I visited the grain cooperative's machinery ring today. Its members can't find drivers for spraying, and their tractors flatten too much wheat. They want a small driverless boom sprayer, sixty a year. The ring's own workshop will run and mend them with ordinary tools, so worn parts must be easy to reach.

**Field**
- Rows are 150 mm apart and wheel tracks 1,500 mm centre to centre. Wheels must run between rows.
- Wheat up to 450 mm tall must pass under the machine. Only what carries the wheels may come lower.
- Slopes reach 15% and the ground is rutted. Gates are 3 m wide.
- Stakes and trees line the edges. A boom that touches one at working speed must survive.

**Work**
- At least 100 litres a fill, 1,250 N of mixture when full. They refill from a cart at the headland.
- 200 L/ha at 4 km/h over at least 5.5 m.
- Every nozzle must be able to work anywhere from 600 to 1,100 mm above the ground.

**Supply and surroundings**
- Their charging posts give 48 V. Rated power is 2,400 W, with two hours of work between charges.
- Dust, rain and spray: IP54.
- Empty mass under 450 kg, for the ring's small loader.
- Wheels bolt on by four M12 on a 100 mm circle, like their other machines.

**People**
- It must stop by itself for anyone in its path, and by hand from either side, the front and the rear. It must warn before it moves.

Price matters, but this is a middle-range machine: they will pay for one that lasts, not for looks.

Our shop has saws, laser, press brake, rolls, lathes, mills, welding and powder coating. Suppliers cover castings, forgings, gears, plastics and rubber moulding, springs, grinding, plating, cable sets and circuit boards.

# The design

**What the field asks**

I start with the weight. I estimate 320 kg empty, so 3,140 N, and the mixture adds 1,250 N. On a 15% slope with rolling resistance of 8%, the thrust is 4,390 × 0.23 = 1,010 N. On a 750 mm wheel that is 379 N m, or 190 N m at each of two driven wheels. For strength I take 1,750 N on each rear wheel and 1,350 N on the front one, about a tenth over their share when full, plus half as much from the side.

The dose sets the liquid. Thirteen nozzles at 500 mm cover 6.5 m. At 4 km/h that is 0.043 ha a minute, so 200 L/ha needs 8.7 L/min.

**Three wheels between the rows**

Four wheels would tip later to the side. But a rigid frame on four wheels lifts one in every rut, so it needs a pivoting axle, and two steered wheels need a linkage. I choose three: two driven at the rear on the 1,500 mm track, one steered on the centre line. The middle lies 750 mm from each track, five row spacings, so the front wheel also runs in a gap. Tyres 80 mm wide leave 35 mm to the row on each side.

The price is side stability. With the wheelbase of 1,720 mm and the full machine's centre of mass about 480 mm ahead of the rear axle and 770 mm up, the tipping line is 496 mm away: atan(496/770) = 33°. The slope is 8.5°.

**Keeping the drives out of the wheat**

A motor and gearbox on the axle would sit at 375 mm, in the crop. I stand them above the wheel and bring the torque down by a duplex chain in a flat case. This case lies 595 to 660 mm from the centre line, in the next gap between rows. The hubs still cross one row beside each wheel, from 313 mm up at the rear and 238 mm at the front. The front mudguard crosses one too, so it ends 300 + 340 × cos 60° = 470 mm up; carried on to the height of the axle, it would brush that row from 300 mm.

A 1,000 W servo motor gives 3.2 N m. Through 30:1 and 13:39 teeth at 88% this becomes 253 N m, against the 190 needed. At 3,000 rpm the wheel turns at 33 rpm, 4.7 km/h. The chain pulls 250 / 0.0986 = 2.5 kN and breaks at 44.5. The reducer slides in slots to tension it, and the guard draws off rearward.

One hub unit serves all three wheels and the steering head: a turned housing, two 32007 taper roller bearings, a 35 mm axle and a keyed hub with the ring's bolt circle. That makes 240 sets a year from one set of lathe programs, and one spare bearing for the workshop. An idle trailer hub wouldn't pass a driven axle.

The front fork has a single 120 × 50 × 3 leg, so its wheel comes off sideways like the others. A 1,500 N actuator steers it ±45°. At the worse lock its lever is 58 mm, which leaves 86 N m. Turning the tyre on hard ground takes about 1,350 N × 0.8 × 0.03 m = 32 N m; a deep rut has to be tried.

**Frame, tank and covers**

The frame is S355 box tube, mostly 50 × 50 × 3, sawn and MIG-welded in jigs. At sixty a year this needs no press tools. Plates that carry bearings are 8 mm, drilled and tapped after welding so that the heat can't shift their holes.

The tank lies ahead of the rear axle and the battery ahead of the tank, which loads the steered wheel. The tank is rotomoulded HDPE with a 5 mm wall. Its round ends leave few corners for residue, and its two grooves locate the straps. Blow moulding would want a far dearer tool. The drive covers are rotomoulded too. The hood is vacuum-formed ASA with 3° of draft and 30 mm radii.

**A boom that rises, folds and gives way**

Plain lift arms would turn the nozzles by 50° over their stroke. A mast would need more than 770 mm of guide in dust and spray. I use a parallelogram: two upper arms joined into a ladder, and two links 180 mm below, all 975 mm between pivots. The actuator's 4,500 N gives 1,250 N m at the bottom and 770 at the top. I estimate that the boom asks for 500 and 360. The lift stops with the middle tips at 480 mm and the outermost at 589; some 3° lower, the middle ones would hang in the wheat at 426.

The centre section is a welded truss 180 mm deep. Each wing folds forward on a vertical pin. The 1,000 N actuator has a lever of at least 99 mm, so 99 N m; on the slope a 9 kg wing asks for about 9 × 9.81 × 0.15 × 0.8 = 11 N m. Its motor points up, since hung down it would reach into the wheat, to 388 mm. Struck from ahead, a wing swings back up to 80° against a spring, and a damper slows its return. Struck from behind, it slips the actuator's clutch at 1,300 N × 0.099 m = 129 N m, or 70 N at the tip. A switch at each root tells the controller to stop.

The wings rise 3.5°, which lifts their tips by 113 mm. A rear wheel that drops 41 mm lowers its tip by about as much.

**Power, liquid and stopping**

2,400 W for two hours is 4.8 kWh: one 48 V, 100 Ah iron-phosphate battery of 42 kg. Lead-acid, used to half its charge, would need 9.6 kWh, some 270 kg at 35 Wh/kg, and take the machine to 550 kg. With both drivers and the 24 V converter at full load the main lead carries 62 A, so it has 25 mm² cores behind 80 A fuses.

The diaphragm pump gives 16 L/min at 3 bar. The nozzles need 8.7, and the rest can stir the tank. Both filter bowls unscrew from below.

Four stop buttons, the radio stop, a watchdog and a radar act through a two-channel safety relay. When it drops, the wheel brakes close, the actuators lock and the spray valves spring shut. A horn and lamp warn before a start. Cables and hoses to the boom pass close to the lift pivots, so that lifting mostly twists them.

**Assembly and service**

The weldments are coated before any bearing or bush goes in. Then come hub units, drives and wheels, the fork, the battery and its electrics, the pump line, the tank, the lift and the wings. Guards, covers and hood go on last. The hood comes off with four screws, as does each drive cover once its release handle is out, and a wheel with four bolts.

**Check against the note**

- Track and rows: met, 1,500 mm and 80 mm tyres. Wheel bolts: met, four M12 on 100 mm.
- Crop clearance of 450 mm: missed. The chain cases reach down to 253 mm, though between the rows. They must reach the axles, so will the ring accept them? With the boom at the bottom of its stroke, its middle tips hang at 480 mm, but two of its hoses sag to about 430 beside the fold actuators. They clear the wheat only once the middle tips stand at about 500 mm. Simply raised by 20 mm, these hoses would be nearly taut with the boom at its top, so a new way past the lower pivots has to be worked out. Apart from the legs, their knee braces and the fork, the frame clears 502 mm.
- Gate: met, about 2.61 m folded.
- Fill: met, about 115 litres. It lasts 13 minutes at the full dose.
- Dose: met; 0.8 L/min from each nozzle at 3 bar gives 240 L/ha at 4 km/h.
- Width: met, 6.5 m.
- Nozzle height: missed in the tallest wheat. The outermost tip comes down to 589 mm, but there only to about 609 until the hoses are moved, and the innermost goes up to 1,254 mm. Along the boom the height differs by up to 109 mm, so the spray overlaps unevenly; by how much must be worked out.
- Slope: met on firm soil, 220 N m a wheel against 253. Narrow solid tyres in wet soil are to be tested.
- Two hours at 2,400 W: missed, and to be tested. The nominal charge just covers it, with nothing in reserve, so a cold or aged battery will fall short at that power. It must be 150 Ah: aged to 80%, that is 48 × 150 × 0.8 = 5.8 kWh. This adds some 21 kg and half the volume, so the tray must be made deeper and the fork worked out again.
- Charging: the battery fills at 55 to 58 V. If the posts give only 48, a charger must be added; the ring has to say.
- IP54: to be tested. The power and control units under the hood are rated IP66 or IP67, but the flow meter, section valves, pressure sensor, level switch and aerial have no stated rating; all must be ordered to IP54.
- Mass: 320 kg estimated. A count piece by piece comes nearer 370, or 391 with the larger battery; all pass. To be weighed. At 391 kg the full machine weighs 391 × 9.81 + 1,250 = 5,090 N. The slope then asks for about 220 N m at each driven wheel, still under 253, but the wheel loads taken for strength add up to only 4,850 N and must be raised.
- Stopping for people: missed. The nose radar sees neither anyone behind nor someone who steps in ahead of a wing, 2.6 m further back. Sensors must be added there, and the whole tested.
- Hand stops: met, buttons on both sides, nose and boom. Warning: horn and lamp run for three seconds first; to be tested.
- Boom strikes: to be tested. The centre section reaches 0.4 m past the tyres and can't give way, so its strength must be worked out.
- Mending: hand tools free the chain, filters and wheels, but tyres are vulcanised onto their rims. Will the ring take exchange wheels?
- Price: not costed.

At the motors' full peak, 450 N m a wheel, the thrust would be 2,400 N and lift the nose with 2,400 × 0.67 = 1,610 N m. Empty, 320 kg holds it down with only 1,440, and 370 kg with about 1,670. So I set the drivers' limit to 300 N m a wheel: 2 × 300 / 0.375 × 0.67 = 1,070 N m. It may be raised only after the weighing.

Two more weak spots remain. The boom has no roll suspension and copies every rut; it needs a sprung roll pivot. The frame joints at the legs see an estimated 212 MPa under a full side force, which S355 bears now and then but not at every step. They need gussets, sized against fatigue for the side forces of ruts.

Not yet in the model that follows, and holding up its release: gussets, battery, wheel loads, the new way of the boom's hoses, the added sensors, the roll pivot, the ring's answers.

design.py (build123d, millimetres) builds the pieces and their assembly, and ends with product, the parts list, where each made piece names the folder of its shop programs. Its other words: bodies: what moves as one, the first standing still; joins: how the copies of a body hold; joints: a tree, each at 0 in the pose drawn; stops: copies that meet at the end of a range; loops: pins that close a linkage; couples: gears, screws, belts and cables; rolls: how it runs on the floor; springs: their two ends; cables: drawn only; order: each copy with the way it comes from, and how far; show: about six seconds of the product at work; along: threaded on before the wire is fixed; carries: the load of its use; yearly: how many are made in a year; spec: the ratings, loads, sizes and flows of such a product; drives: what moves each axis; tools: tool points with their payload. Part 1 of 5:

FILE: design.py
"""Driverless three-wheel boom sprayer: x to the right, y forward, z up, origin on the ground under the rear half of the tank."""

import functools
from collections import namedtuple
from math import atan2, cos, degrees, hypot, pi, radians, sin, tan

from build123d import *


Section = namedtuple("Section", "w h wall r")  # box tube: w along y, h along z, outer corner radius r
Tube = namedtuple("Tube", "section length start end", defaults=(0, 0))  # along x; its cuts lean by start and end, top forward
Actuator = namedtuple("Actuator", "shortest longest tube rod pin thick neck sockets", defaults=((0,),))
Case = namedtuple("Case", "length width height sockets heavy", defaults=((),))  # a bought box with a fixing ear at each end of its length; its heavy sockets take power plugs

# ---- Stock
BOX_50, BOX_40, BOX_30 = Section(50, 50, 3, 5), Section(40, 40, 2, 4), Section(30, 30, 2, 4)
THICK_25, BOX_25, THIN_25, THIN_20 = Section(25, 25, 3, 4), Section(25, 25, 2, 3), Section(25, 25, 1.5, 3), Section(20, 20, 1.5, 3)
ARM_BOX, POST_BOX, FORK_BOX, SPOKE_BOX = Section(30, 40, 2, 4), Section(25, 40, 2, 3), Section(120, 50, 3, 5), Section(30, 20, 2, 3)
RUNG_BOX, KNEE_BOX = Section(40, 40, 3, 5), Section(50, 30, 3, 5)  # the boom's weight bends the rungs by 45 MPa, under the fatigue limit of their welds
PLATE, CHEEK, SHEET, BEND_R = 8, 6, 3, 4
CLEAR = {3: 3.4, 4: 4.5, 5: 5.5, 6: 6.6, 8: 9, 10: 11, 12: 13.5}
PITCH = {3: 0.5, 4: 0.7, 5: 0.8, 6: 1, 8: 1.25, 10: 1.5, 12: 1.75, 16: 2, 20: 2.5}
BEAM, CHORD = BOX_50.w, BOX_25.w
RIVET_HOLE, RIVET_HEAD, CLIP_HOLE = {4: 6, 5: 7, 6: 9}, 1.5, 6.5  # rivet nuts give sheet and tube walls their threads
WEEP_D = 5  # lets water out at the low end of a tube

# ---- Running gear
TRACK, WHEEL_R, FRONT_R, TYRE_W = 1500, 375, 300, 80
# The centre of mass lies 460 ahead of the rear axle and 670 up when empty, 480 and 770 when full. It holds the steered wheel down with 1660 and 2320 N m,
# against 1070 and 1230 from the thrust at the drivers' limit of 300 N m a wheel and 1030 and 1180 from the brakes. Standing, the machine tips backward at 32 degrees and sideways at 33.
AXLE_Y, KINGPIN_Y = -320, 1400  # the rear axle trails the tank; the steered wheel is under the hood
TYRE_H, LUG_H, LUG_PITCH, TYRE_SKIN, TYRE_KEY_D = 50, 20, 115, 3, 12
# Band and beads make a channel. Rolling under 1750 N, the beads see a range of 40 MPa and the band 57 at a spoke, both under the fatigue limits of their welds.
RIM_W, RIM_T, BEAD_H, BEAD_T, SPOKES, SPOKE_ROOT, WHEEL_PLATE_D = 56, 4, 25, 4, 8, 70, 210
MUDGUARD_R, MUDGUARD_T, MUDGUARD_X, MUDGUARD_ARC = FRONT_R + 40, 2, (-110, 50), (15, 60)  # degrees back from the top; it ends over the wheat
# Under the front wheel's 1350 N and half as much from the side, the fork's leg bears 65 MPa at its welds; braking in a turn, 135.
FORK_PAST, FORK_HOLE, FORK_PLATE_TOP, WELD_LAND = 64, 54, 90, 8  # the leg runs on past the axle, whose collar goes through it

# Hub unit, the same in the three wheels and the steering head; z runs outward from the face that it is screwed to
# The nut clamps hub, cones and spacer against the axle's collar with 250 N m; the spacer is ground to leave 0.03 of end play.
WHEEL_PLANE, FLANGE_D, FLANGE_T, PILOT_D, HOUSING_PCD, HOUSING_SCREWS = 90, 124, 12, 80, 106, 6
AXLE_D, BEARING_D, BEARING_W, CONE_W, CUP_W = 35, 62, 18.1, 17.94, 14  # tapered roller bearing 32007, its widths in the middle of ISO 492
CONE_SETBACK, SPACER_BLANK = BEARING_W - CONE_W, 15  # a pair of bearings on its tight seats asks for a spacer of 14.0 to 14.8
SEAL_D, SEAL_W = 50, 7  # radial seal 50 x 62 x 7
HOUSING_BACK, INNER_SEAT, OUTER_SEAT, HOUSING_END = -6, 21, 35, 62
STUB_END, COLLAR, JOURNAL_END, SEAT_END, AXLE_END, AXLE_THREAD, RELIEF = -61, -16, 52, 118, 154, 20, 5
HUB_BORE, HUB_FACE, HUB_END, SPIGOT_D, WHEEL_PCD, AXLE_WASHER_T = 33, 77, 120, 60, 100, 6  # wheel face: 4 x M12 on a 100 circle
# Keys to DIN 6885: width, height, length, depth of the seat. At the rated torque the hub's flank bears 90 MPa and the reducer's 70, with no help from friction.
HUB_KEY, STUB_KEY, REDUCER_KEY, MOTOR_KEY = (10, 8, 63, 5), (10, 8, 45, 5), (8, 7, 40, 4), (6, 6, 25, 3.5)
HUB_KEY_Z, STUB_KEY_Z, REDUCER_KEY_Z, MOTOR_KEY_Z = HUB_END - 0.2 - HUB_KEY[2] / 2, STUB_END + STUB_KEY[2] / 2, -40, -20
HUB_SEAT, STUB_SEAT = (((w, h, length + w, depth), shaft, z + way * w / 2) for (w, h, length, depth), shaft, z, way in  # the axles' seats run out of their ends
                       ((HUB_KEY, HUB_BORE, HUB_KEY_Z, 1), (STUB_KEY, AXLE_D, STUB_KEY_Z, -1)))
HOUSING_OUT = [(PILOT_D - 0.1, HOUSING_BACK), (FLANGE_D, 0), (86, FLANGE_T), HOUSING_END]  # (diameter, from z), ..., end
CUP_SEAT = BEARING_D - 0.03  # N7
HOUSING_IN = [(CUP_SEAT, HOUSING_BACK), (56, INNER_SEAT), (CUP_SEAT, OUTER_SEAT), HOUSING_END]
HUB_OUT = [(SEAL_D, OUTER_SEAT + BEARING_W), (FLANGE_D, HUB_FACE - FLANGE_T), (SPIGOT_D - 0.1, HUB_FACE), HUB_END]
HUB_IN = [(HUB_BORE, HUB_OUT[0][1]), HUB_END]
SPACER_OUT, SPACER_IN = ([(d, INNER_SEAT - CONE_SETBACK), OUTER_SEAT + CONE_SETBACK] for d in (44, AXLE_D + 0.2))
JOURNAL_D, SEAT_D, STUB_D = AXLE_D + 0.02, HUB_BORE + 0.03, AXLE_D - 0.01  # ground: m6 under the cones, which turn; p6 under the hub; h6
IDLE_AXLE_OUT = [(SEAL_D, COLLAR), (JOURNAL_D, INNER_SEAT - BEARING_W), (SEAT_D, JOURNAL_END), (AXLE_THREAD - 3.6, SEAT_END), (AXLE_THREAD, SEAT_END + RELIEF), AXLE_END]
AXLE_OUT = [(STUB_D, STUB_END), *IDLE_AXLE_OUT]

# Wheel drive under each blue cover: motor, 30:1 right-angle reducer, 13:39 duplex chain down the leg
# The chain pulls 2.5 kN at the rated torque and 3.0 at the peak; it breaks at 44.5, and its joints bear 19 and 23 MPa.
CHAIN_PITCH, ROLLER_D, TOOTH_W, ROW_PITCH, CHAIN_W, LINK_H = 15.875, 10.16, 9.1, 16.59, 36.2, 14.7  # ISO 606 10B-2
SMALL_TEETH, LARGE_TEETH, CHAIN_LINKS, CHAIN_SPAN, CHAIN_Z = 13, 39, 92, 519.7, -34
REDUCTION, OUTPUT_D, MOTOR_AXIS, MOTOR_FACE, MOTOR_SHAFT, MOTOR_BOLT = 30, 25, 55, 137, 19, 31.8  # 80 mm servo flange
STATOR_END, BRAKE_END, ENCODER_END, MOTOR_D = 120, 155, 180, 78
REDUCER_FOOT, REDUCER_BOLTS, TAKE_UP, JACK_X, JACK_L, SET_SCREW_Z = (52, 70, 18), (38, 58), (-3, 19), 13, 55, -53  # the take-up is more than two links
SMALL_HUB_D, LARGE_HUB_D, TAPER_BUSH = 48, 110, (86, 80)  # bush 2517
# The chain case's front wall stays on the leg, so that the guard slides off rearward between the sprockets and the lift arms, under the raised boom's hoses.
GUARD_T, GUARD_HALF, GUARD_FLAP, GUARD_FOOT, GUARD_MID, GUARD_L, GUARD_PILLAR_L = 1.2, 114, 111, 134, 240, 700, 55
GUARD_SCREW_X, GUARD_SCREW_Y, GUARD_WINDOW, GUARD_SLIDE = (-310, -90, 90, 310), 126, 25, 230
RELEASE_AT, BRAKE_BOX = Vector(-52, 0, BRAKE_END - 12), (64, 20, 2)  # the brake's terminal box: reach, half its width, set back from the brake's ends

# ---- Frame
DECK_Z, LOW_Z, TRUSS_Y, RAIL_X, RAIL_REAR, RAIL_FRONT = 840, 655, 135, 175, -175, 1580
TOP_Z, LEG_X, BAY = DECK_Z - BEAM / 2, TRACK / 2 - WHEEL_PLANE, RAIL_X - BEAM / 2
CROSS_Y = (TRUSS_Y, 1045, 1300, 1500)  # the last two frame the steering head's plate
END_CAP, CAP_VENT = BEAM - BOX_50.wall, 17  # welded caps keep the tubes square where the legs hang on their ends; the vent lies below the middle
BRACE_X, BRACE_ANGLE, LEG_AHEAD, LEG_POST_Z = 560, 33, 162, 290
FRAME_END, LEG_Y = LEG_X - PLATE, AXLE_Y + LEG_AHEAD
KNEE = TRUSS_Y - LEG_Y - BEAM / 2
NOSE_H, NOSE_BUTTON_X, TOW_EYE = 100, 95, (40, 44, 22, 24)  # the eye: reach, root, radius, hole
HEAD_Z, STEER_ARM, STEER_ARM_T, STEER_ARM_R, STEER_RANGE, STOP_R, STOP_ANGLE = 827, 90, 20, 32, 45, 62, 78  # the stops stand 3 degrees past the range
PUMP_DECK_X, PUMP_DECK_L, PUMP_DECK_LIP, HANGER_Y = (-480, 420), 350, 25, 475
DECK_WINDOWS, DECK_WINDOW_Y = ((-450, -290), (-135, -45), (45, 135)), (290, 475)  # let rain and leaks through
# The eyes of the steering and fold actuators lie between two jaws, on the shoulder of a screw that bears in both: 1500 N shear it by 10 MPa and bend it by 75
JAW_T, JAW_H, JAW_NOSE, JAW_POST, BOSS_BACK, BOSS_TOE, EYE_PIN, EYE_SEAT = 20, 11, 13, (28, 44), (14, 25), 20, (10, 40), PLATE
TRAY_Z, TRAY_Y, TRAY_L, TRAY_H = 700, 808, 410, 125  # battery tray

# ---- Covers and tank
COVER_Z, COVER, COVER_R, COVER_WALL, COVER_SCREW_X, COVER_SCREW_Z = 830, (200, 260, 410), 30, 4, (-25, 50), 24
LEG_ENDS = (GUARD_MID - GUARD_L / 2 - 12, GUARD_MID + GUARD_L / 2 + 10)
COVER_NOTCH = (8 - WHEEL_PLANE, WHEEL_R + LEG_ENDS[1] + 6 - COVER_Z)  # over the leg plate: how far from the middle, how high
# A filter fan blows 43 m3/h in at the reducer and out past the motor: 220 W of losses warm the air in a cover by 12 K
GRILLE, GRILLE_T, GRILLE_HOLE, GRILLE_R, GRILLE_Z, FAN_DEPTH = 148, 6, 124, 4, (95, 300), 58
RELEASE_SLOT_W, RELEASE_SLOT_Z = 12, (316, 372)  # for the brake's handle, over its stroke and the chain's take-up
HOOD_Y, HOOD, HOOD_DRAFT, HOOD_R, HOOD_WALL, HOOD_GROOVE = 1085, (320, 980, 300), 3, 30, 3, (26, 6, 620)
HOOD_GAP, HOOD_SCREW_Y, HOOD_SCREW_Z, VENT_D, VENT_PITCH, VENT_Z = 1, (-265, 165), 22, 20, 40, 190
TANK_Y, TANK_W, TANK_R, TANK_FLAT, TANK_CROWN, TANK_EDGE, TANK_WALL, GROOVE_W, GROOVE_H = 212, 550, 200, 266, 10, 36, 5, 60, 6
PAD_T, LINER_T, STRAP_T, STRAP_W = 10, 2, 2, 40
SHOE_W, SHOE_L, SHOE_LAP = 56, 100, 45
STUD_D, STUD_L, STUD_LAP = 8, 220, 46  # a stud in the shoe at each end draws the strap down
TANK_Z, STRAP_R = DECK_Z + PAD_T + TANK_R - GROOVE_H, TANK_R - GROOVE_H + LINER_T
STUD_Y = TANK_FLAT / 2 + STRAP_R + STRAP_T + SHEET / 2
FILLER_Y, FILLER_D, LID_D, RING_PCD, RING_SCREWS, LID_THREAD = 40, 140, 180, 166, 6, (150, 6)
FLOOR_BEAD, FLOOR_BEAD_Y = (40, 6, 260), -30  # stiffens the floor
PORT_Y, OUTLET_X, JET_X, LEVEL_X, PORT_D, LEVEL_D = 70, 0, 85, -80, 34, 16.5  # holes in the tank's floor
G1, G_HALF = (33.25, 2.309), (20.96, 1.814)  # ISO 228 pipe threads: diameter, pitch

# ---- Lift
ARM_X, ARM_L, ARM_GAP, ARM_DROOP, ARM_OVER, RUNGS, LIFT_RANGE = 560, 975, 180, 3.5, 28, (540, 868), (-1.8, 48)
PIVOT_OUT, PIVOT_DOWN, CHEEK_GAP, CHEEK_R, CHEEK_WINDOW = 50, 35, 52, 22, (120, 32)
PIN_D, BUSH_D, BUSH_L, BUSH_FLANGE, SLEEVE_HOLE, SLEEVE_L, PIN_PLAY = 16, 18, 8, (24, 1), 25, 37.5, 0.08  # flanged polymer bush 16 x 18 x 9
# Long sleeves locate the right arm at both ends and each link at the frame; the short ones float 6 each way, which takes up the spans of the weldments
LONG_SLEEVE_L, LOCATING = 49, (0, 1, 4, 6)
PIVOT = Vector(0, TRUSS_Y - BEAM / 2 - PIVOT_OUT, DECK_Z - PIVOT_DOWN)
ARM_WAY = Vector(0, -cos(radians(ARM_DROOP)), -sin(radians(ARM_DROOP)))
ARM_UP = Vector(0, ARM_WAY.Z, -ARM_WAY.Y)
ARM_TIP = PIVOT + ARM_WAY * ARM_L
LIFT_BASE, LIFT_EYE, CLEVIS_D, CLEVIS_WASHER_T = Vector(0, 40, 520), (600, -40), 12, 4
ANCHOR_TOE, ANCHOR_RISE = 8, 42  # the anchor lugs run up the axle beam's rear wall: width at the top, height

# ---- Boom; its origin is the middle of the lower chord
BOOM = ARM_TIP + Vector(0, -PIVOT_OUT - CHORD / 2, PIVOT_DOWN - CHORD / 2 - ARM_GAP)
POST_X, POST_ENDS, HINGE_X, TIP_X = 1150, (-55, 215), 1210, 3080
DIAGONAL_Z, INNER_SLOPE, OUTER_SLOPE = 24, 22, 18
ROOT_ENDS, ROOT_TOP_CHORD, WING_RISE, WING_FALL, STRUT_X, SCARF_Z = (-22, 163), 142, 3.5, 2, 500, 9
ROOT_X, SLEEVE_FLANGE, END_PLAY = BOX_30.w / 2, 4, 0.5
LEVER_TOP = ROOT_ENDS[0] - SLEEVE_FLANGE - BUSH_FLANGE[1]
YOKE_TOP = ROOT_ENDS[1] + SLEEVE_FLANGE + BUSH_FLANGE[1] + END_PLAY
LUG_LOW, LUG_HIGH = LEVER_TOP - PLATE - BUSH_FLANGE[1], YOKE_TOP + PLATE + BUSH_FLANGE[1] + END_PLAY
YOKE_POST_D, BOSS_H, EYE_H, FOLD_EYE, FOLD_BASE_X, FOLD_RANGE, BREAK_RANGE = 16, 23, 10, 99, 645, 90, 80
BUFFER_D, BUFFER_H, SPRING_POST, HOOK_GROOVE = 30, 50, (54, 74), (12, 6)  # the groove: diameter, width
STOP_POST = (120, (CHORD + BUFFER_D) / 2 - 0.3)  # the spring presses the wing into its buffer
BACK_POST = tuple(Vector(75, -(CHORD + YOKE_POST_D) / 2).rotate(Axis.Z, -BREAK_RANGE))[:2]  # ends the breakaway, with the tip drawn in by 1540
SPRING_TAB, SPRING_Z, SPRING_D, SPRING_WIRE, SPRING_COILS, SPRING_PRELOAD = (490, 32), 125, 30, 4.5, 71, 90  # 320 to 730 N, 25 N m on the wing at rest
DAMPER_BASE, DAMPER_EYE, DAMPER_BOSS_D = (78, 48), (330, 0), 20  # brings the wing back in three seconds
# Struck from behind with 70 N at its tip, a wing slips the clutch of its actuator and folds. Its flag leaves the switch within 12 degrees either way
SWITCH_Z, SWITCH_THREAD, SWITCH_HOLE, SWITCH_L, SWITCH_GAP, FLAG_D, FLAG_L = 100, (12, 1), 12.5, 60, 2, 10, 22
NOZZLE_PITCH, HOSE_Z, HOSE_D, HOSE_BORE, HOSE_STOP, BARB_END, CLIP_X, TIP_THREAD = 500, -34, 20, 13, 17, 42, 28, (17.5, 1.58)  # 11/16 inch cap
SUCTION_D, SUCTION_TAIL, HOSE_LAP = 26, 19.4, 24
CENTRE_NOZZLES = [k * NOZZLE_PITCH for k in range(-2, 3)]
NOZZLE_BACK = CHORD / 2 + 12
WING_NOZZLES = [(k * NOZZLE_PITCH - HINGE_X - ROOT_X) / cos(radians(WING_RISE)) for k in range(3, 7)]  # along the lower chord

# ---- Pump line along x, on the deck under the tank
# The pump floats between two hoses. Past it the units plug into each other on O-rings, are locked by fork clips, and turn and slide until their feet meet the deck.
FLOOR_Z, LINE_Y, LINE_H = LOW_Z - BEAM / 2 + SHEET, 215, 38
LINE_SPIGOT, LINE_PLAY, LINE_GROOVE_D, SEAL_AT, FORK_AT, FORK_WIRE, LINE_TAIL = (21, 24), 0.5, 17, 17, 7, 3, 32  # O-ring 17 x 2.5
FILTER_L, PUMP_L, METER_L, REGULATOR_L, VALVE_L, REGULATOR_X, PUMP_GAP = 100, 92, 100, 70, 60, -25, 110
PUMP_X = REGULATOR_X - (REGULATOR_L + PUMP_L) / 2 - PUMP_GAP  # nothing that can clog lies between pump and relief
SUCTION_X, PRESSURE_X = PUMP_X - (PUMP_L + FILTER_L) / 2 - PUMP_GAP, REGULATOR_X + (REGULATOR_L + FILTER_L) / 2
METER_X = PRESSURE_X + (FILTER_L + METER_L) / 2  # past the return, so that it counts only what is sprayed
VALVE_X = [METER_X + METER_L / 2 + VALVE_L * (k + 0.5) for k in range(3)]
FOOT_Y, VALVE_OUTLET_Z, BOWL_D, BOWL_THREAD, DRAIN_Y = 24, 85, 56, (50, 2), 470
UNIT_FEET, FILTER_FEET, PUMP_FEET = [(0, -FOOT_Y), (0, FOOT_Y)], [(-42, 0), (42, 0)], [(x, y) for x in (-36, 36) for y in (50, 130)]
STOP_BUTTON_X, GAUGE_X, GAUGE_FOOT = 550, 460, 38

# ---- Under the hood
BATTERY, BATTERY_BOLTS, PILLAR_D, PILLAR_AT, TAP_DEPTH = (230, 400, 250), (80, 150), 14, (124, 165), 16
# Every unit is sealed, and its plugs have 30 from middle to middle and their length free above them.
HEAT_Z, HEAT_T, HEAT_HALF, HEAT_Y, FRONT_PILLAR_Y, EAR, EAR_T, SOCKET_D, SOCKET_L = 975, 6, 112, (622, 1500), 1312, 12, 4, 16, 8
HEAVY_SOCKET_D = 26  # for a keyed 100 A plug
MAIN_CABLE_D, FEED_CABLE_D, BRANCH_CABLE_D, CONVERTER_CABLE_D = 20, 14, 12, 10  # silicone cable 2 x 25, 2 x 10, 2 x 6 and 2 x 4 mm2
MOTOR_CABLE_D = 13  # screened servo cable 3 x 4 + 2 x 0.5 mm2, XLPE cores for 90 C in a PUR sheath
DRIVER = Case(130, 90, 45, {"motor": (-42, -22), "encoder": (0, -22), "supply": (42, -22), "bus in": (-42, 22), "bus out": (0, 22), "stop": (42, 22)}, ("motor", "supply"))
CONVERTER = Case(120, 70, 40, {"in": (40, 0), "out": (-40, 0)})
FUSE_BOX = Case(180, 50, 45, {"battery": (75, 0), "contactor": (45, 0), "converter": (15, 0), "24 V": (-15, 0), "controller": (-45, 0), "rear": (-75, 0)}, ("battery", "contactor"))
CONTACTOR = Case(90, 60, 50, {"in": (24, 15), "left": (-24, -15), "right": (24, -15), "coil": (-24, 15)}, ("in", "left", "right"))
SAFETY_RELAY = Case(180, 64, 40, {"reset": (-75, 17), "horn": (-45, 17), "controller": (-15, 17), "radar": (15, 17), "nose": (45, 17), "right": (75, 17),
                                  "left": (-75, -17), "left driver": (-45, -17), "right driver": (-15, -17), "coil": (15, -17), "bus": (45, -17), "radio": (75, -17)})
RECEIVER = Case(84, 50, 28, {"bus out": (-30, 0), "bus in": (0, 0), "aerial": (30, 0)})
RADIO = Case(84, 50, 24, {"bus in": (-30, 0), "bus out": (0, 0), "stop": (30, 0)})
RADAR = Case(70, 60, 30, {"stop and bus": (0, 30)})
HORN = Case(60, 56, 30, {"in": (0, 28)})
STOP_BUTTON = Case(50, 44, 40, {"a": (-15, 22), "b": (15, 22), "brake": (0, -22)})  # a socket without a cable takes a bridging cap
RESET_BUTTON = Case(50, 44, 40, {"in": (0, -22)})
ISOLATOR = Case(60, 56, 36, {"in": (-16, -28), "out": (16, -28)}, ("in", "out"))
CHARGE_PORT = Case(60, 56, 36, {"in": (0, -28)})
ENCLOSURE, ENCLOSURE_WALL, LID_T, LID_SCREWS = (180, 180, 55), 3, 5, (82, 82)  # 36 between board and glands, for a plug of 18 and its cores
BOARD, BOARD_T, BOARD_Z, GLAND_PITCH, GLAND_Z, GLANDS = (158, 92), 1.6, 29, 26, 36, 6
BOARD_HOLES = [(2 * k * GLAND_PITCH, y) for k in (-1, 0, 1) for y in (-26, 26)]
GLAND_X = [(k - (GLANDS - 1) / 2) * GLAND_PITCH for k in range(GLANDS)]
CHANNEL_X, LANES, CLIP_Y, DROP_Y, DROP_CLIP_Z = 138, (762, 745, 730, 715), 618, (945, 1005), 783  # the cables' way beside the battery
DRIVE_DROP = 54  # motor and encoder cables drop this far from their sockets, ahead on the right and behind on the left
MAIN_DROP_Y, MAIN_RISER, MAIN_LOW, MAIN_HIGH = 1085, (132, 1120), 640, 1124  # the main lead's way round the cross member, under the tray and under the hood
FEED_Z = 1116  # the drivers' feeds arch over their stop cables
AERIAL_Y, AERIAL_THREAD = 1480, (15.88, 2.309)  # 5/8 inch, 11 threads an inch
AERIAL_POST_OUT = [(24, 0), (12.4, 60), (AERIAL_THREAD[0], 65), 78]
SENSOR_Z, SENSOR_SCREW, SENSOR_HOLE, BRACKET_X, BRACKET_W, BRACKET_SCREWS = 14 - STUB_END, 19, 20, -75, 56, [(-105, -15), (-105, 15)]


# ================================================================ Helpers
UP, DOWN, RIGHT, LEFT, AHEAD, BACK = Vector(0, 0, 1), Vector(0, 0, -1), Vector(1, 0, 0), Vector(-1, 0, 0), Vector(0, 1, 0), Vector(0, -1, 0)
ON_FLOOR = (Align.CENTER, Align.CENTER, Align.MIN)


def spot(at, x=RIGHT, z=UP):
    return Location(Plane(at, x, z))


def pair(*places, even="y"):
    """The places on the right, then their mirror images, for a piece that is symmetric along its own axis 'even'."""
    flip = lambda v: Vector(-v.X, v.Y, v.Z)
    planes = [Plane(place) for place in places]
    return [*places, *(spot(flip(p.origin), flip(p.x_dir) * (-1 if even == "x" else 1), flip(p.z_dir) * (-1 if even == "z" else 1)) for p in planes)]


def within(frames, *places):
    return [frame * place for frame in frames for place in places]


def point(frame, x=0, y=0, z=0):
    return (frame * Pos(x, y, z)).position


def toward(frame, way=UP):
    return point(frame, *way) - frame.position


def polar(r, angle):
    return r * cos(radians(angle)), r * sin(radians(angle))


def circle_of(diameter, count, start=0):
    return [polar(diameter / 2, start + 360 * k / count) for k in range(count)]


def corners(x, y):
    return [(i * x, j * y) for i in (-1, 1) for j in (-1, 1)]


def box_section(s):
    with BuildSketch(Plane.YZ) as sketch:
        RectangleRounded(s.w, s.h, s.r)
        RectangleRounded(s.w - 2 * s.wall, s.h - 2 * s.wall, s.r - s.wall, mode=Mode.SUBTRACT)
    return sketch.sketch


def overhang(tube, lean):
    return tube.section.h / 2 * abs(tan(radians(lean)))


def sawn(tube):
    """A length of box tube with both its cuts."""
    before, after = overhang(tube, tube.start), overhang(tube, tube.end)
    with BuildPart() as part:
        extrude(Pos(-before) * box_section(tube.section), before + tube.length + after, dir=RIGHT)
        for x, lean, keep in ((0, tube.start, Keep.TOP), (tube.length, tube.end, Keep.BOTTOM)):
            if lean:
                split(bisect_by=Plane((x, 0, 0), z_dir=(1, 0, -tan(radians(lean)))), keep=keep)
    return part.part


def outline(*corner_list, plane=Plane.XY):
    """A polygon of corners (x, y) or (x, y, radius)."""
    with BuildSketch() as sketch:
        points = [c[:2] for c in corner_list]
        area = sum(a[0] * b[1] - b[0] * a[1] for a, b in zip(points, points[1:] + points[:1]))
        Polygon(*(points if area > 0 else points[::-1]), align=None)
        for x, y, *radius in corner_list:
            if radius:
                fillet(sketch.vertices().sort_by_distance((x, y, 0))[0], radius[0])
    return plane * sketch.sketch


def hull(*discs):
    """The outline drawn taut round discs (x, y, radius), given anticlockwise; a radius of 0 is a corner."""
    runs = []
    for (x0, y0, r0), (x1, y1, r1) in zip(discs, discs[1:] + discs[:1]):
        span = hypot(x1 - x0, y1 - y0)
        out = degrees(atan2(y1 - y0, x1 - x0) - atan2((span**2 - (r0 - r1) ** 2) ** 0.5, r0 - r1))
        runs.append((Vector(x0, y0) + polar(r0, out), Vector(x1, y1) + polar(r1, out), r1))
    with BuildSketch() as sketch:
        with BuildLine():
            for (a, b, radius), (c, _, _) in zip(runs, runs[1:] + runs[:1]):
                Line(a, b)
                if radius:
                    TangentArc(b, c, tangent=b - a)
        make_face()
    return sketch.sketch


def stepped(steps, bore=False, edge=0.5):
    """The line (r, z) of a stepped shaft or bore, with its outside corners chamfered."""
    *runs, end = steps
    side, line = -1 if bore else 1, []
    for k, (d, start) in enumerate(runs):
        stop = runs[k + 1][1] if k + 1 < len(runs) else end
        proud = lambda j: not 0 <= j < len(runs) or side * (d - runs[j][0]) > 0
        line += [(d / 2 - side * edge, start), (d / 2, start + edge)] if proud(k - 1) else [(d / 2, start)]
        line += [(d / 2, stop - edge), (d / 2 - side * edge, stop)] if proud(k + 1) else [(d / 2, stop)]
    return line


def turned(outside, inside=None, edge=0.5):
    """Half the section of a round piece, to revolve about z."""
    outer = stepped(outside, edge=edge)
    inner = stepped(inside, True, edge) if inside else [(0, outer[0][1]), (0, outer[-1][1])]
    return outline(*outer, *inner[::-1], plane=Plane.XZ)


def ring(*corner_list):
    return outline(*corner_list, plane=Plane.XZ)


def folded(line, thickness, plane=Plane.XZ):
    """The section of a bent sheet, from the corners (x, y, inside radius) of its middle line."""
    points, sides = [Vector(*c[:2]) for c in line], ([], [])
    ways = [(b - a).normalized() for a, b in zip(points, points[1:])]
    for k, at in enumerate(points):
        before, after = ways[max(k - 1, 0)], ways[min(k, len(ways) - 1)]
        across = (UP.cross(before) + UP.cross(after)) / (1 + before.dot(after)) * thickness / 2
        for side, sign in zip(sides, (1, -1)):
            inside = sign * before.cross(after).Z > 0
            side.append(((at + across * sign).X, (at + across * sign).Y, *(r if inside else r + thickness for r in line[k][2:])))
    return outline(*sides[0], *sides[1][::-1], plane=plane)


def rod(d, start, way, length, mode=Mode.ADD):
    """A cylinder in the piece being built."""
    add(Solid.make_cylinder(d / 2, length, Plane(start, z_dir=way)), mode=mode)


def bore(d, start, way, length):
    rod(d, start, way, length, Mode.SUBTRACT)


def rectangle(x, y, r=0):
    return outline(*[(x[i], y[j], r) if r else (x[i], y[j]) for i, j in ((0, 0), (1, 0), (1, 1), (0, 1))])


def square(size, r=0):
    return rectangle((-size / 2, size / 2), (-size / 2, size / 2), r)


def block(x, y, z, r=0, mode=Mode.ADD):
    """A box between the limits x, y and z in the piece being built, with upright edges of radius r."""
    extrude(Pos(0, 0, z[0]) * rectangle(x, y, r), z[1] - z[0], dir=UP, mode=mode)


def through(d, points, reach=100):
    """Holes along z through a flat piece."""
    for x, y in points:
        bore(d, (x, y, -reach), UP, 2 * reach)


def slot(length, width, plane):
    with BuildSketch() as sketch:
        SlotOverall(length, width)
    return plane * sketch.sketch


def hexagon(across, z):
    return outline(*circle_of(across / cos(pi / 6), 6), plane=Plane.XY.offset(z))


def thread(size, start, way, length, male=False):
    d, pitch = size if isinstance(size, tuple) else (size, PITCH[size])
    return {"male": male, "d": d, "pitch": pitch, "from": Vector(start), "to": Vector(start) + way * length}


# ================================================================ Frame
RAIL = Tube(BOX_50, RAIL_FRONT - RAIL_REAR)
CROSS_MEMBER = Tube(BOX_50, 2 * BAY)
OUTRIGGER = Tube(BOX_50, FRAME_END - BAY - BEAM)
AXLE_BEAM = Tube(BOX_50, 2 * FRAME_END)
UPRIGHT = Tube(BOX_50, TOP_Z - LOW_Z - BEAM)
HANGER = Tube(BOX_50, DECK_Z - BEAM - FLOOR_Z)
LEG_POST = Tube(BOX_50, DECK_Z + BEAM - LEG_POST_Z, 0, 45)
TRAILING_ARM = Tube(BOX_50, KNEE + BEAM / 2)
KNEE_BRACE = Tube(KNEE_BOX, KNEE / sin(pi / 4), 45, -45)
BRACE = Tube(BOX_40, (BRACE_X - BAY - BEAM) / sin(radians(BRACE_ANGLE)), BRACE_ANGLE, BRACE_ANGLE - 90)
RAIL_HOLES = [TANK_Y + k * STUD_Y - RAIL_REAR for k in (-1, 1)]


def ears(case):
    return [(k * (case.length + EAR) / 2, 0) for k in (-1, 1)]


OUTRIGGER_HOLES = [x - BAY - BEAM for x in (*(STOP_BUTTON_X + e for e, _ in ears(STOP_BUTTON)), GAUGE_X - GAUGE_FOOT, GAUGE_X + GAUGE_FOOT)]


def make_rail():
    with BuildPart() as part:
        add(sawn(RAIL))
        through(CLEAR[STUD_D], [(x, 0) for x in RAIL_HOLES])
    return part.part


def make_cross_member():
    return sawn(CROSS_MEMBER)


def make_outrigger():
    with BuildPart() as part:
        add(sawn(OUTRIGGER))
        for x in OUTRIGGER_HOLES:  # for the stop button and the gauge, which may stand on either side
            bore(RIVET_HOLE[4], (x, 0, BEAM / 2), DOWN, BEAM / 2)
    return part.part


def make_axle_beam():
    return sawn(AXLE_BEAM)


def make_upright():
    return sawn(UPRIGHT)


def make_hanger():
    return sawn(HANGER)


def make_leg_post():
    return sawn(LEG_POST)


def make_trailing_arm():
    return sawn(TRAILING_ARM)


def make_knee_brace():
    return sawn(KNEE_BRACE)


def make_brace():
    return sawn(BRACE)


def make_end_cap():
    """Covers half the tube's wall, which leaves a corner for the seam; x runs up."""
    with BuildPart() as part:
        extrude(square(END_CAP, BOX_50.r - BOX_50.wall / 2), SHEET / 2, both=True)
        through(WEEP_D, [(-CAP_VENT, 0)])
    return part.part


HOUSING_HOLES, WHEEL_HOLES = circle_of(HOUSING_PCD, HOUSING_SCREWS), circle_of(WHEEL_PCD, 4, 45)
GUARD_REAR, GUARD_FRONT = ([(x, k * GUARD_SCREW_Y) for x in GUARD_SCREW_X] for k in (-1, 1))
GUARD_HOLES = [(GUARD_MID + x, y) for x, y in GUARD_REAR + GUARD_FRONT]
REDUCER_HOLES = corners(*REDUCER_BOLTS)


def make_leg_plate():
    """Back wall of the chain case: x runs up from the axle, y forward."""
    (foot, head), heel, ear, shoulder = LEG_ENDS, GUARD_FOOT + 3, LEG_AHEAD + 8, DECK_Z + BEAM - WHEEL_R - 8
    with BuildPart() as part:
        extrude(outline((foot, -heel, 20), (head, -heel, 12), (head, heel, 12), (shoulder, heel, 4), (shoulder, ear, 6), (foot, ear, 40)), PLATE / 2, both=True)
        through(PILOT_D + 0.3, [(0, 0)])
        through(8, HOUSING_HOLES)
        through(5, GUARD_HOLES)
        for (x, y), width in [((0, 0), 36), *((at, CLEAR[8]) for at in REDUCER_HOLES)]:  # the reducer slides up to tension the chain
            extrude(slot(width + TAKE_UP[1] - TAKE_UP[0], width, Plane((CHAIN_SPAN + x + sum(TAKE_UP) / 2, y, 0))), PLATE, both=True, mode=Mode.SUBTRACT)
    return part.part


NUT_BAR_HOLES = [(k * REDUCER_BOLTS[0], 0) for k in (-1, 1)]


def make_nut_bar():
    """Lies inside the chain case and takes two of the reducer's bolts, so that the chain is tensioned with its guard on"""
    with BuildPart() as part:
        extrude(slot(2 * REDUCER_BOLTS[0] + 20, 20, Plane.XY), PLATE / 2, both=True)
        through(8, NUT_BAR_HOLES)
    return part.part


NOSE_HOLES = [(at + x, y) for at, case in ((0, RADAR), (NOSE_BUTTON_X, STOP_BUTTON), (-NOSE_BUTTON_X, HORN)) for x, y in ears(case)]


def make_nose_plate():
    """Closes both rails, and carries the radar, a stop button, the horn and the tow eyes"""
    with BuildPart() as part:
        block((-BAY - BEAM, BAY + BEAM), (-NOSE_H / 2, NOSE_H / 2), (-CHEEK / 2, CHEEK / 2), 5)
        through(4, NOSE_HOLES)
    return part.part


def make_tow_eye():
    return lug(*TOW_EYE, PLATE)


def make_jack_lug():
    """Under the shelf: its screw pushes the reducer up and bears the chain's pull. Origin on the screw, x outward"""
    with BuildPart() as part:
        extrude(outline((-JACK_X, -25), (JACK_X, -25, 10), (JACK_X, 25, 10), (-JACK_X, 25)), PLATE / 2, both=True)
        through(8, [(0, 0)])
    return part.part


def make_head_plate():
    with BuildPart() as part:
        block((-BAY, BAY), (CROSS_Y[2] + BEAM / 2 - KINGPIN_Y, CROSS_Y[3] - BEAM / 2 - KINGPIN_Y), (-PLATE / 2, PLATE / 2), 2)
        through(PILOT_D + 0.3, [(0, 0)])
        through(8, HOUSING_HOLES)
        through(6, BRACKET_SCREWS)
    return part.part


def make_cheek():
    """Carries both pivots of one side of the lift: x runs out from the weld, y up from the upper pivot."""
    with BuildPart() as part:
        extrude(hull((0, PIVOT_DOWN, 0), (0, -ARM_GAP - CHEEK_R, 0), (PIVOT_OUT, -ARM_GAP, CHEEK_R), (PIVOT_OUT, 0, CHEEK_R)), CHEEK / 2, both=True)
        through(PIN_D + 0.2, [(PIVOT_OUT, 0), (PIVOT_OUT, -ARM_GAP)])
        extrude(slot(*CHEEK_WINDOW, Plane(((PIVOT_OUT + CHEEK_R) / 2, -ARM_GAP / 2, 0), AHEAD)), CHEEK, both=True, mode=Mode.SUBTRACT)
    return part.part


def make_anchor_lug():
    """Grips two walls of the axle beam for the lift actuator: origin at its pin, x forward, y up."""
    rear, under = TRUSS_Y - BEAM / 2 - LIFT_BASE.Y, LOW_Z - BEAM / 2 - LIFT_BASE.Z
    with BuildPart() as part:
        extrude(hull((0, 0, 18), (rear + BEAM - 5, under, 0), (rear, under + ANCHOR_RISE, 0), (rear - ANCHOR_TOE, under + ANCHOR_RISE, 0)), PLATE / 2, both=True)
        block((rear, rear + BEAM), (under, under + BEAM), (-PLATE, PLATE), mode=Mode.SUBTRACT)
        through(CLEVIS_D + 0.2, [(0, 0)])
    return part.part


def shoulder_seat(at, way=UP):
    """Takes the end of a screw's shoulder, over its tapped hole, in the piece being built."""
    bore(EYE_PIN[0], Vector(at) - way * EYE_SEAT, way, EYE_PIN[1])
    through(8, [at[:2]])


JAW_TOP = 2 * EYE_H + JAW_H


def boss_profile():
    (throat, back), lip, top = BOSS_BACK, BOSS_H + 2 * EYE_H, BOSS_H + JAW_TOP
    return outline((-back, 0), (BOSS_TOE, 0), (JAW_NOSE, BOSS_H, 2), (-throat, BOSS_H, 1.5), (-throat, lip, 1.5), (JAW_NOSE, lip, 2), (JAW_NOSE, top, 3), (-back, top, 8))


def make_boss():
    """Forked stand for the eye of an actuator; its mouth looks along x."""
    with BuildPart() as part:
        extrude(Plane.XZ * boss_profile(), JAW_T / 2, both=True)
        shoulder_seat((0, 0, BOSS_H))
    return part.part


def jaw_profile():
    (throat, back), lip = JAW_POST, 2 * EYE_H
    return outline((-back, 0), (-throat, 0), (-throat, lip, 3), (JAW_NOSE, lip, 2), (JAW_NOSE, JAW_TOP, 3), (-back, JAW_TOP, 8))


def make_jaw():
    """Makes a fork of the plate that it is welded on: origin in the pin's hole in that plate."""
    with BuildPart() as part:
        extrude(Plane.XZ * jaw_profile(), JAW_T / 2, both=True)
        through(EYE_PIN[0], [(0, 0)])
    return part.part


STOP_PIN = (16, 24)


def make_steering_stop():
    with BuildPart() as part:
        rod(STOP_PIN[0], (0, 0, 0), UP, STOP_PIN[1])
    return part.part


def channel(half, height):
    """Middle line of a sheet with both its sides folded up."""
    mid = half - SHEET / 2
    return [(-mid, height), (-mid, SHEET / 2, BEND_R), (mid, SHEET / 2, BEND_R), (mid, height)]


PUMP_DECK_Y, PUMP_DECK_LINE = TRUSS_Y + (BEAM + PUMP_DECK_L) / 2, channel(PUMP_DECK_L / 2, PUMP_DECK_LIP)
ENCLOSURE_EARS = [(k * (ENCLOSURE[0] + EAR) / 2, y) for k in (-1, 1) for y in (-35, 35)]
LINE_FEET = [(at + x, LINE_Y + y) for places, holes in (([SUCTION_X, PRESSURE_X], FILTER_FEET), ([PUMP_X], PUMP_FEET), ([REGULATOR_X, METER_X, *VALVE_X], UNIT_FEET)) for at in places for x, y in holes]
JUNCTION = Pos(310, 410, FLOOR_Z)
JUNCTION_HOLES = [tuple(point(JUNCTION, *at))[:2] for at in ENCLOSURE_EARS]


def make_pump_deck():
    with BuildPart() as part:
        extrude(folded(PUMP_DECK_LINE, SHEET, Plane.YZ.offset(PUMP_DECK_X[0])), PUMP_DECK_X[1] - PUMP_DECK_X[0], dir=RIGHT)
        through(CLEAR[6], [(x, y - PUMP_DECK_Y) for x, y in LINE_FEET])
        through(RIVET_HOLE[4], [(x, y - PUMP_DECK_Y) for x, y in JUNCTION_HOLES])
        through(BOWL_D + 8, [(x, LINE_Y - PUMP_DECK_Y) for x in (SUCTION_X, PRESSURE_X)])  # the filters' bowls come off from below
        through(PORT_D, [(0, DRAIN_Y - PUMP_DECK_Y)])
        for x in DECK_WINDOWS:
            block(x, [y - PUMP_DECK_Y for y in DECK_WINDOW_Y], (0, SHEET), 20, Mode.SUBTRACT)
    return part.part


TRAY_LINE, ISOLATOR_AT, RESET_AT = channel(BAY, TRAY_H), (120, 48), (36, 48)  # the isolator; on the left the charging socket and the reset: along the tray and above its floor
MOTOR_CLIPS = [(1, CLIP_Y, LANES[0]), (-1, CLIP_Y, LANES[1])]  # side, y, z
LARGE_CLIPS = [(-1, CLIP_Y, LANES[3]), (-1, DROP_Y[1], DROP_CLIP_Z)]
SMALL_CLIPS = [*((1, CLIP_Y, z) for z in LANES[1:]), (1, DROP_Y[0], DROP_CLIP_Z), (-1, CLIP_Y, LANES[0]), (-1, CLIP_Y, LANES[2]), (-1, DROP_Y[0], DROP_CLIP_Z)]
TRAY_UNITS = [(1, ISOLATOR_AT, ISOLATOR), (-1, ISOLATOR_AT, CHARGE_PORT), (-1, RESET_AT, RESET_BUTTON)]
TRAY_WALL_HOLES = [*((RIVET_HOLE[4], k, y + ear, z) for k, (y, z), case in TRAY_UNITS for ear, _ in ears(case)), *((CLIP_HOLE, k, y - TRAY_Y, z - TRAY_Z) for k, y, z in MOTOR_CLIPS + LARGE_CLIPS + SMALL_CLIPS)]


def make_battery_tray():
    with BuildPart() as part:
        extrude(folded(TRAY_LINE, SHEET), TRAY_L / 2, both=True)
        through(CLEAR[8], corners(*BATTERY_BOLTS), 10)
        through(CLEAR[6], corners(*PILLAR_AT), 10)
        for d, k, y, z in TRAY_WALL_HOLES:
            bore(d, (k * BAY, y, z), LEFT * k, SHEET)
        block((-45, 45), (-130, 130), (-1, 10), 20, Mode.SUBTRACT)  # lets air up to the heat plate
    return part.part


SHELF_HALF, SHELF_EDGE, SHELF_HOLE, GROMMET_D = COVER[1] / 2 - COVER_WALL - RIVET_HEAD, COVER[0] / 2 - COVER_R, (-68, 92), 32
SHELF_LINE = channel(SHELF_HALF, 40)
SHELF_TONGUES = ([(SHELF_EDGE, -95), (SHELF_EDGE + 23, -95, 12), (SHELF_EDGE + 23, 95, 12), (SHELF_EDGE, 95)], [(-SHELF_EDGE, -114), (-WHEEL_PLANE, -114), (-WHEEL_PLANE, 114), (-SHELF_EDGE, 114)])


def make_cover_shelf():
    """Floor of a blue cover and mud shield over the tyre: origin over the wheel's plane, x outward."""
    with BuildPart() as part:
        extrude(folded(SHELF_LINE, SHEET, Plane.YZ), SHELF_EDGE, both=True)
        for tongue in SHELF_TONGUES:
            extrude(outline(*tongue), SHEET, dir=UP)
        through(GROMMET_D, [(SHELF_HOLE[0], k * SHELF_HOLE[1]) for k in (-1, 1)], 10)
        through(CLEAR[8], [(JACK_X - WHEEL_PLANE, 0)], 10)
        for x in COVER_SCREW_X:
            bore(RIVET_HOLE[6], (x, -COVER[1], COVER_SCREW_Z), AHEAD, 2 * COVER[1])
    return part.part


def make_hood_tab():
    with BuildPart() as part:
        foot, top = 0.2 - HOOD_GAP, HOOD_SCREW_Z + 14
        extrude(outline((foot, -30), (top, -12, 8), (top, 12, 8), (foot, 30)), SHEET / 2, both=True)
        through(RIVET_HOLE[6], [(HOOD_SCREW_Z, 0)])
    return part.part


# ================================================================ Hub unit and wheel
def make_bearing_housing():
    with BuildPart() as part:
        revolve(turned(HOUSING_OUT, HOUSING_IN), Axis.Z)
        through(CLEAR[8], HOUSING_HOLES)
    return part.part


def key_seat(key, shaft_d, z):
    width, _, length, depth = key
    return slot(length, width, Plane((shaft_d / 2 - depth, 0, z), UP, RIGHT))


def keyway_top(key, shaft_d):
    return shaft_d / 2 + key[1] - key[3] + 0.3


def keyway(key, shaft_d, z):
    block((0, keyway_top(key, shaft_d)), (-key[0] / 2, key[0] / 2), z, mode=Mode.SUBTRACT)


def keyed_shaft(steps, *seats):
    with BuildPart() as part:
        revolve(turned(steps), Axis.Z)
        for key, shaft_d, z in seats:
            extrude(key_seat(key, shaft_d, z), key[1], dir=RIGHT, mode=Mode.SUBTRACT)
    return part.part


def make_axle():
    """Driven axle and kingpin: the stub takes a sprocket or the steering arm."""
    return keyed_shaft(AXLE_OUT, STUB_SEAT, HUB_SEAT)


def make_front_axle():
    return keyed_shaft(IDLE_AXLE_OUT, HUB_SEAT)


def make_bearing_spacer():
    with BuildPart() as part:
        revolve(turned(SPACER_OUT, SPACER_IN), Axis.Z)
    return part.part

def make_hub():
    with BuildPart() as part:
        revolve(turned(HUB_OUT, HUB_IN), Axis.Z)
        keyway(HUB_KEY, HUB_BORE, (0, HUB_END))
        through(12, WHEEL_HOLES)
    return part.part


def make_wheel_plate():
    with BuildPart() as part:
        Cylinder(WHEEL_PLATE_D / 2, PLATE)
        through(SPIGOT_D + 0.3, [(0, 0)])
        through(CLEAR[12], WHEEL_HOLES)
    return part.part


SPOKE, FRONT_SPOKE = (Tube(SPOKE_BOX, r - TYRE_H - RIM_T - SPOKE_ROOT - 0.5) for r in (WHEEL_R, FRONT_R))
SPOKE_WEEP = 10  # from the rim


def spoke(tube):
    with BuildPart() as part:
        add(sawn(tube))
        bore(WEEP_D, (tube.length - SPOKE_WEEP, 0, 0), UP, SPOKE_BOX.h)
    return part.part


def make_spoke():
    return spoke(SPOKE)


def make_front_spoke():
    return spoke(FRONT_SPOKE)


TYRE_KEYS = [180 / SPOKES * (k + 0.5) for k in range(2 * SPOKES)]  # a quarter span from each spoke, where the band bends least


def rim(wheel_r):
    with BuildPart() as part:
        Cylinder(wheel_r - TYRE_H, RIM_W)
        through(2 * (wheel_r - TYRE_H - RIM_T), [(0, 0)])
        for angle in TYRE_KEYS:
            bore(TYRE_KEY_D, (0, 0, 0), Vector(polar(1, angle)), wheel_r)
    return part.part


def make_rim():
    return rim(WHEEL_R)


def make_front_rim():
    return rim(FRONT_R)


def bead_r(wheel_r):
    return wheel_r - TYRE_H + BEAD_H / 2


BEAD_Z = [k * (RIM_W - BEAD_T) / 2 for k in (-1, 1)]


def rim_bead(wheel_r):
    """A hoop of flat bar stands on each edge of a rim."""
    with BuildPart() as part:
        Cylinder(bead_r(wheel_r) + BEAD_H / 2, BEAD_T)
        through(2 * bead_r(wheel_r) - BEAD_H, [(0, 0)])
    return part.part


def make_rim_bead():
    return rim_bead(WHEEL_R)


def make_front_bead():
    return rim_bead(FRONT_R)


GUARD_SIDE, GUARD_TOP, GUARD_END = GUARD_HALF + GUARD_T / 2, GUARD_PILLAR_L + 1.5 * GUARD_T, GUARD_L / 2 + 3 * GUARD_T
GUARD_LINE = [(-GUARD_FOOT, GUARD_T / 2), (-GUARD_SIDE, GUARD_T / 2, GUARD_T), (-GUARD_SIDE, GUARD_TOP, GUARD_T), (GUARD_FOOT, GUARD_TOP)]
FLAP_LINE = [(-GUARD_END, 2), (-GUARD_END, GUARD_TOP, GUARD_T), (GUARD_END, GUARD_TOP, GUARD_T), (GUARD_END, 2)]
WALL_LINE = [(GUARD_SIDE, GUARD_TOP - GUARD_T), (GUARD_SIDE, GUARD_T / 2, GUARD_T), (GUARD_FOOT, GUARD_T / 2)]
WINDOW_AT = Vector(0, -GUARD_HALF - GUARD_T, GUARD_TOP / 2)


def make_chain_guard():
    """Origin in its middle on the leg plate, y forward, z away from the plate. The chain's slack is felt through the window in its rear wall."""
    with BuildPart() as part:
        extrude(folded(GUARD_LINE, GUARD_T, Plane.YZ), GUARD_L / 2, both=True)
        extrude(folded(FLAP_LINE, GUARD_T), GUARD_FLAP, both=True)
        through(CLEAR[5], GUARD_REAR + GUARD_FRONT)
        bore(GUARD_WINDOW, WINDOW_AT, AHEAD, GUARD_T)
    return part.part


def make_guard_wall():
    with BuildPart() as part:
        extrude(folded(WALL_LINE, GUARD_T, Plane.YZ), GUARD_L / 2, both=True)
        through(CLEAR[5], GUARD_FRONT)
    return part.part


# ================================================================ Fork and steering
CROWN_Z, FORK_FOOT = HEAD_Z - HUB_FACE - PLATE, FRONT_R - FORK_PAST
FORK_X = -WHEEL_PLANE - PLATE - FORK_BOX.h / 2
FORK_LEG, FORK_AXLE = Tube(FORK_BOX, CROWN_Z - FORK_FOOT), CROWN_Z - FRONT_R
FORK_LEG_HOLES = [(FORK_AXLE + x, y) for x, y in HOUSING_HOLES]


def make_fork_leg():
    with BuildPart() as part:
        add(sawn(FORK_LEG))
        through(FORK_HOLE, [(FORK_AXLE, 0)])
        for x, y in FORK_LEG_HOLES:  # room for the tap and the screws' tips
            bore(CLEAR[8], (x, y, 0), UP, FORK_BOX.h)
    return part.part


def make_fork_plate():
    """A pad for the housing's pilot and screws, welded all round onto the leg."""
    half = FORK_BOX.w / 2 + WELD_LAND
    with BuildPart() as part:
        block((-FORK_PAST - WELD_LAND, FORK_PLATE_TOP), (-half, half), (-PLATE / 2, PLATE / 2), 12)
        through(PILOT_D + 0.3, [(0, 0)])
        through(8, HOUSING_HOLES)
    return part.part


def make_crown_plate():
    half = FORK_BOX.w / 2 + CHEEK + WELD_LAND
    with BuildPart() as part:
        block((FORK_X - 35, 75), (-half, half), (-PLATE / 2, PLATE / 2), 12)
        through(SPIGOT_D + 0.3, [(0, 0)])
        through(CLEAR[12], WHEEL_HOLES)
    return part.part


def make_fork_gusset():
    """Origin on the kingpin under the crown, y up."""
    back, face = FORK_X - 15, FORK_X + 15
    with BuildPart() as part:
        extrude(outline((back, 0), (back, -150, 8), (face, -150, 8), (face + 25, -70, 40), (62, -18, 8), (62, 0)), CHEEK / 2, both=True)
    return part.part


def make_mudguard():
    """Rolled about z, from the x axis on; it keeps the tyre's mud from the battery and the electrics."""
    with BuildPart() as part:
        revolve(ring(*[(r, z) for r, z in ((MUDGUARD_R, MUDGUARD_X[0]), (MUDGUARD_R + MUDGUARD_T, MUDGUARD_X[0]), (MUDGUARD_R + MUDGUARD_T, MUDGUARD_X[1]), (MUDGUARD_R, MUDGUARD_X[1]))]),
                Axis.Z, MUDGUARD_ARC[1] - MUDGUARD_ARC[0])
    return part.part


def make_mudguard_stay():
    """Origin on the front axle, x up, y back."""
    leg, (start, end) = FORK_BOX.w / 2, MUDGUARD_ARC
    with BuildPart() as part:
        with BuildSketch():
            with BuildLine():
                Polyline(polar(MUDGUARD_R, end), polar(MUDGUARD_R - 25, end), (190, leg + 60), (190, leg), (280, leg), (280, leg + 20), polar(MUDGUARD_R, start))
                CenterArc((0, 0), MUDGUARD_R, start, end - start)
            make_face()
        extrude(amount=SHEET / 2, both=True)
    return part.part


def make_steering_arm():
    with BuildPart() as part:
        extrude(hull((0, 0, STEER_ARM_R), (-STEER_ARM, 0, 16)), STEER_ARM_T / 2, both=True)
        through(AXLE_D, [(0, 0)])
        keyway(STUB_KEY, AXLE_D, (-STEER_ARM_T, STEER_ARM_T))
        shoulder_seat((-STEER_ARM, 0, -STEER_ARM_T / 2), DOWN)
        bore(6, (0, 0, 0), RIGHT, STEER_ARM_R)  # set screw on the key
    return part.part


BRACKET_LINE = [(BRACKET_X - 45, SHEET / 2), (BRACKET_X, SHEET / 2, BEND_R), (BRACKET_X, SENSOR_Z + SHEET / 2, BEND_R), (25, SENSOR_Z + SHEET / 2)]


def make_sensor_bracket():
    with BuildPart() as part:
        extrude(folded(BRACKET_LINE, SHEET), BRACKET_W / 2, both=True)
        through(CLEAR[6], BRACKET_SCREWS)
        through(CLEAR[4], [(0, -SENSOR_SCREW), (0, SENSOR_SCREW)])
        through(SENSOR_HOLE, [(0, 0)])
    return part.part


# ================================================================ Covers and tank
COVER_SCRAP = 16  # the moulding's floor, which is cut away


@functools.cache
def cover_body(wall=0):
    with BuildPart() as part:
        with Locations((0, 0, wall - COVER_SCRAP)):
            Box(COVER[0] - 2 * wall, COVER[1] - 2 * wall, COVER[2] + COVER_SCRAP - 2 * wall, align=ON_FLOOR)
        fillet(part.edges().filter_by(lambda edge: edge.center().Z > 0), COVER_R - wall)
        fillet(part.edges().group_by(Axis.Z)[0], 12 - wall)
    return part.part


def make_drive_cover():
    with BuildPart() as part:
        add(cover_body())
        add(cover_body(COVER_WALL), mode=Mode.SUBTRACT)
        split(bisect_by=Plane.XY)
        block((-COVER[0], COVER_NOTCH[0]), (-COVER[1], COVER[1]), (0, COVER_NOTCH[1]), mode=Mode.SUBTRACT)
        for x in COVER_SCREW_X:
            bore(CLEAR[6], (x, -COVER[1], COVER_SCREW_Z), AHEAD, 2 * COVER[1])
        for z in GRILLE_Z:
            extrude(Plane((0, 0, z), UP, RIGHT) * square(GRILLE_HOLE, GRILLE_R), COVER[0], dir=RIGHT, mode=Mode.SUBTRACT)
        extrude(slot(RELEASE_SLOT_Z[1] - RELEASE_SLOT_Z[0], RELEASE_SLOT_W, Plane((0, 0, sum(RELEASE_SLOT_Z) / 2), UP, LEFT)), COVER[0], dir=LEFT, mode=Mode.SUBTRACT)
    return part.part


def bead(size, surface, wall):
    """Sinks a round-ended groove (width, depth, length) along x into a flat face of a shell being built; 'surface' lies on the shell's outside."""
    width, depth, length = size
    scoop = (width**2 / 4 + depth**2) / (2 * depth)
    middle = surface.offset(scoop - depth)
    half = split(slot(length + 2 * wall, 2 * (scoop + wall), Plane.XY), Plane.XZ)
    revolve(middle * half, Axis(middle.origin, middle.x_dir), mode=Mode.SUBTRACT)


@functools.cache
def hood_body(wall=0, skirt=0):
    with BuildPart() as part:
        with BuildSketch(Plane.XY.offset(-skirt)):
            Rectangle(*(size - 2 * wall + 2 * skirt * tan(radians(HOOD_DRAFT)) for size in HOOD[:2]))
        extrude(amount=HOOD[2] - wall + skirt, taper=HOOD_DRAFT)
        fillet(part.edges().filter_by(lambda edge: edge.center().Z > 1), HOOD_R - wall)
        bead(HOOD_GROOVE, Plane((0, (HOOD_GROOVE[2] - HOOD[1]) / 2 + 60, HOOD[2]), AHEAD), wall)
        fillet(part.faces().filter_by(Plane.XY).sort_by(Axis.Z)[-1].inner_wires()[0].edges(), 12 - wall)
    return part.part


HOOD_OUT = Vector(cos(radians(HOOD_DRAFT)), 0, sin(radians(HOOD_DRAFT)))
HOOD_UP = HOOD_OUT.cross(AHEAD)
HOOD_FEET = [Vector(HOOD[0] / 2 - HOOD_WALL, y, 0) for y in HOOD_SCREW_Y]
HOOD_HOLES = pair(*(spot(at + HOOD_UP * HOOD_SCREW_Z + HOOD_OUT * HOOD_WALL, HOOD_UP, HOOD_OUT) for at in HOOD_FEET))
VENT_OUT = Vector(0, -HOOD_OUT.X, HOOD_OUT.Z)
VENTS = [spot((k * VENT_PITCH, VENT_Z * tan(radians(HOOD_DRAFT)) - HOOD[1] / 2, VENT_Z), VENT_OUT.cross(RIGHT), VENT_OUT) for k in range(-2, 3)]


def make_hood():
    with BuildPart() as part:
        add(hood_body())
        add(hood_body(HOOD_WALL), mode=Mode.SUBTRACT)
        for at in HOOD_HOLES:
            bore(CLEAR[6], point(at, z=2), toward(at, DOWN), 10)
        for at in VENTS:
            bore(VENT_D, point(at, z=2), -VENT_OUT, 10)
    return part.part


def tank_section(wall):
    """Half the tank's section, x across and y outward: a crowned end and a strap groove on each side."""
    half, r, floor = TANK_W / 2 - wall, TANK_R - wall, TANK_R - GROOVE_H - wall
    ramp = 2.5 * GROOVE_H
    shift = wall * tan(atan2(GROOVE_H, ramp) / 2)
    groove = [(-GROOVE_W / 2 - ramp - shift, r, 16 - wall), (-GROOVE_W / 2 - shift, floor, 10 + wall)]
    groove += [(-x, y, radius) for x, y, radius in groove[::-1]]
    side = [(RAIL_X + x, y, radius) for x, y, radius in groove] + [(half - TANK_CROWN, r, TANK_EDGE - wall), (half, TANK_R / 3, 600 - wall), (half, 0)]
    return outline(*[(-x, *rest) for x, *rest in side[::-1]], *side)
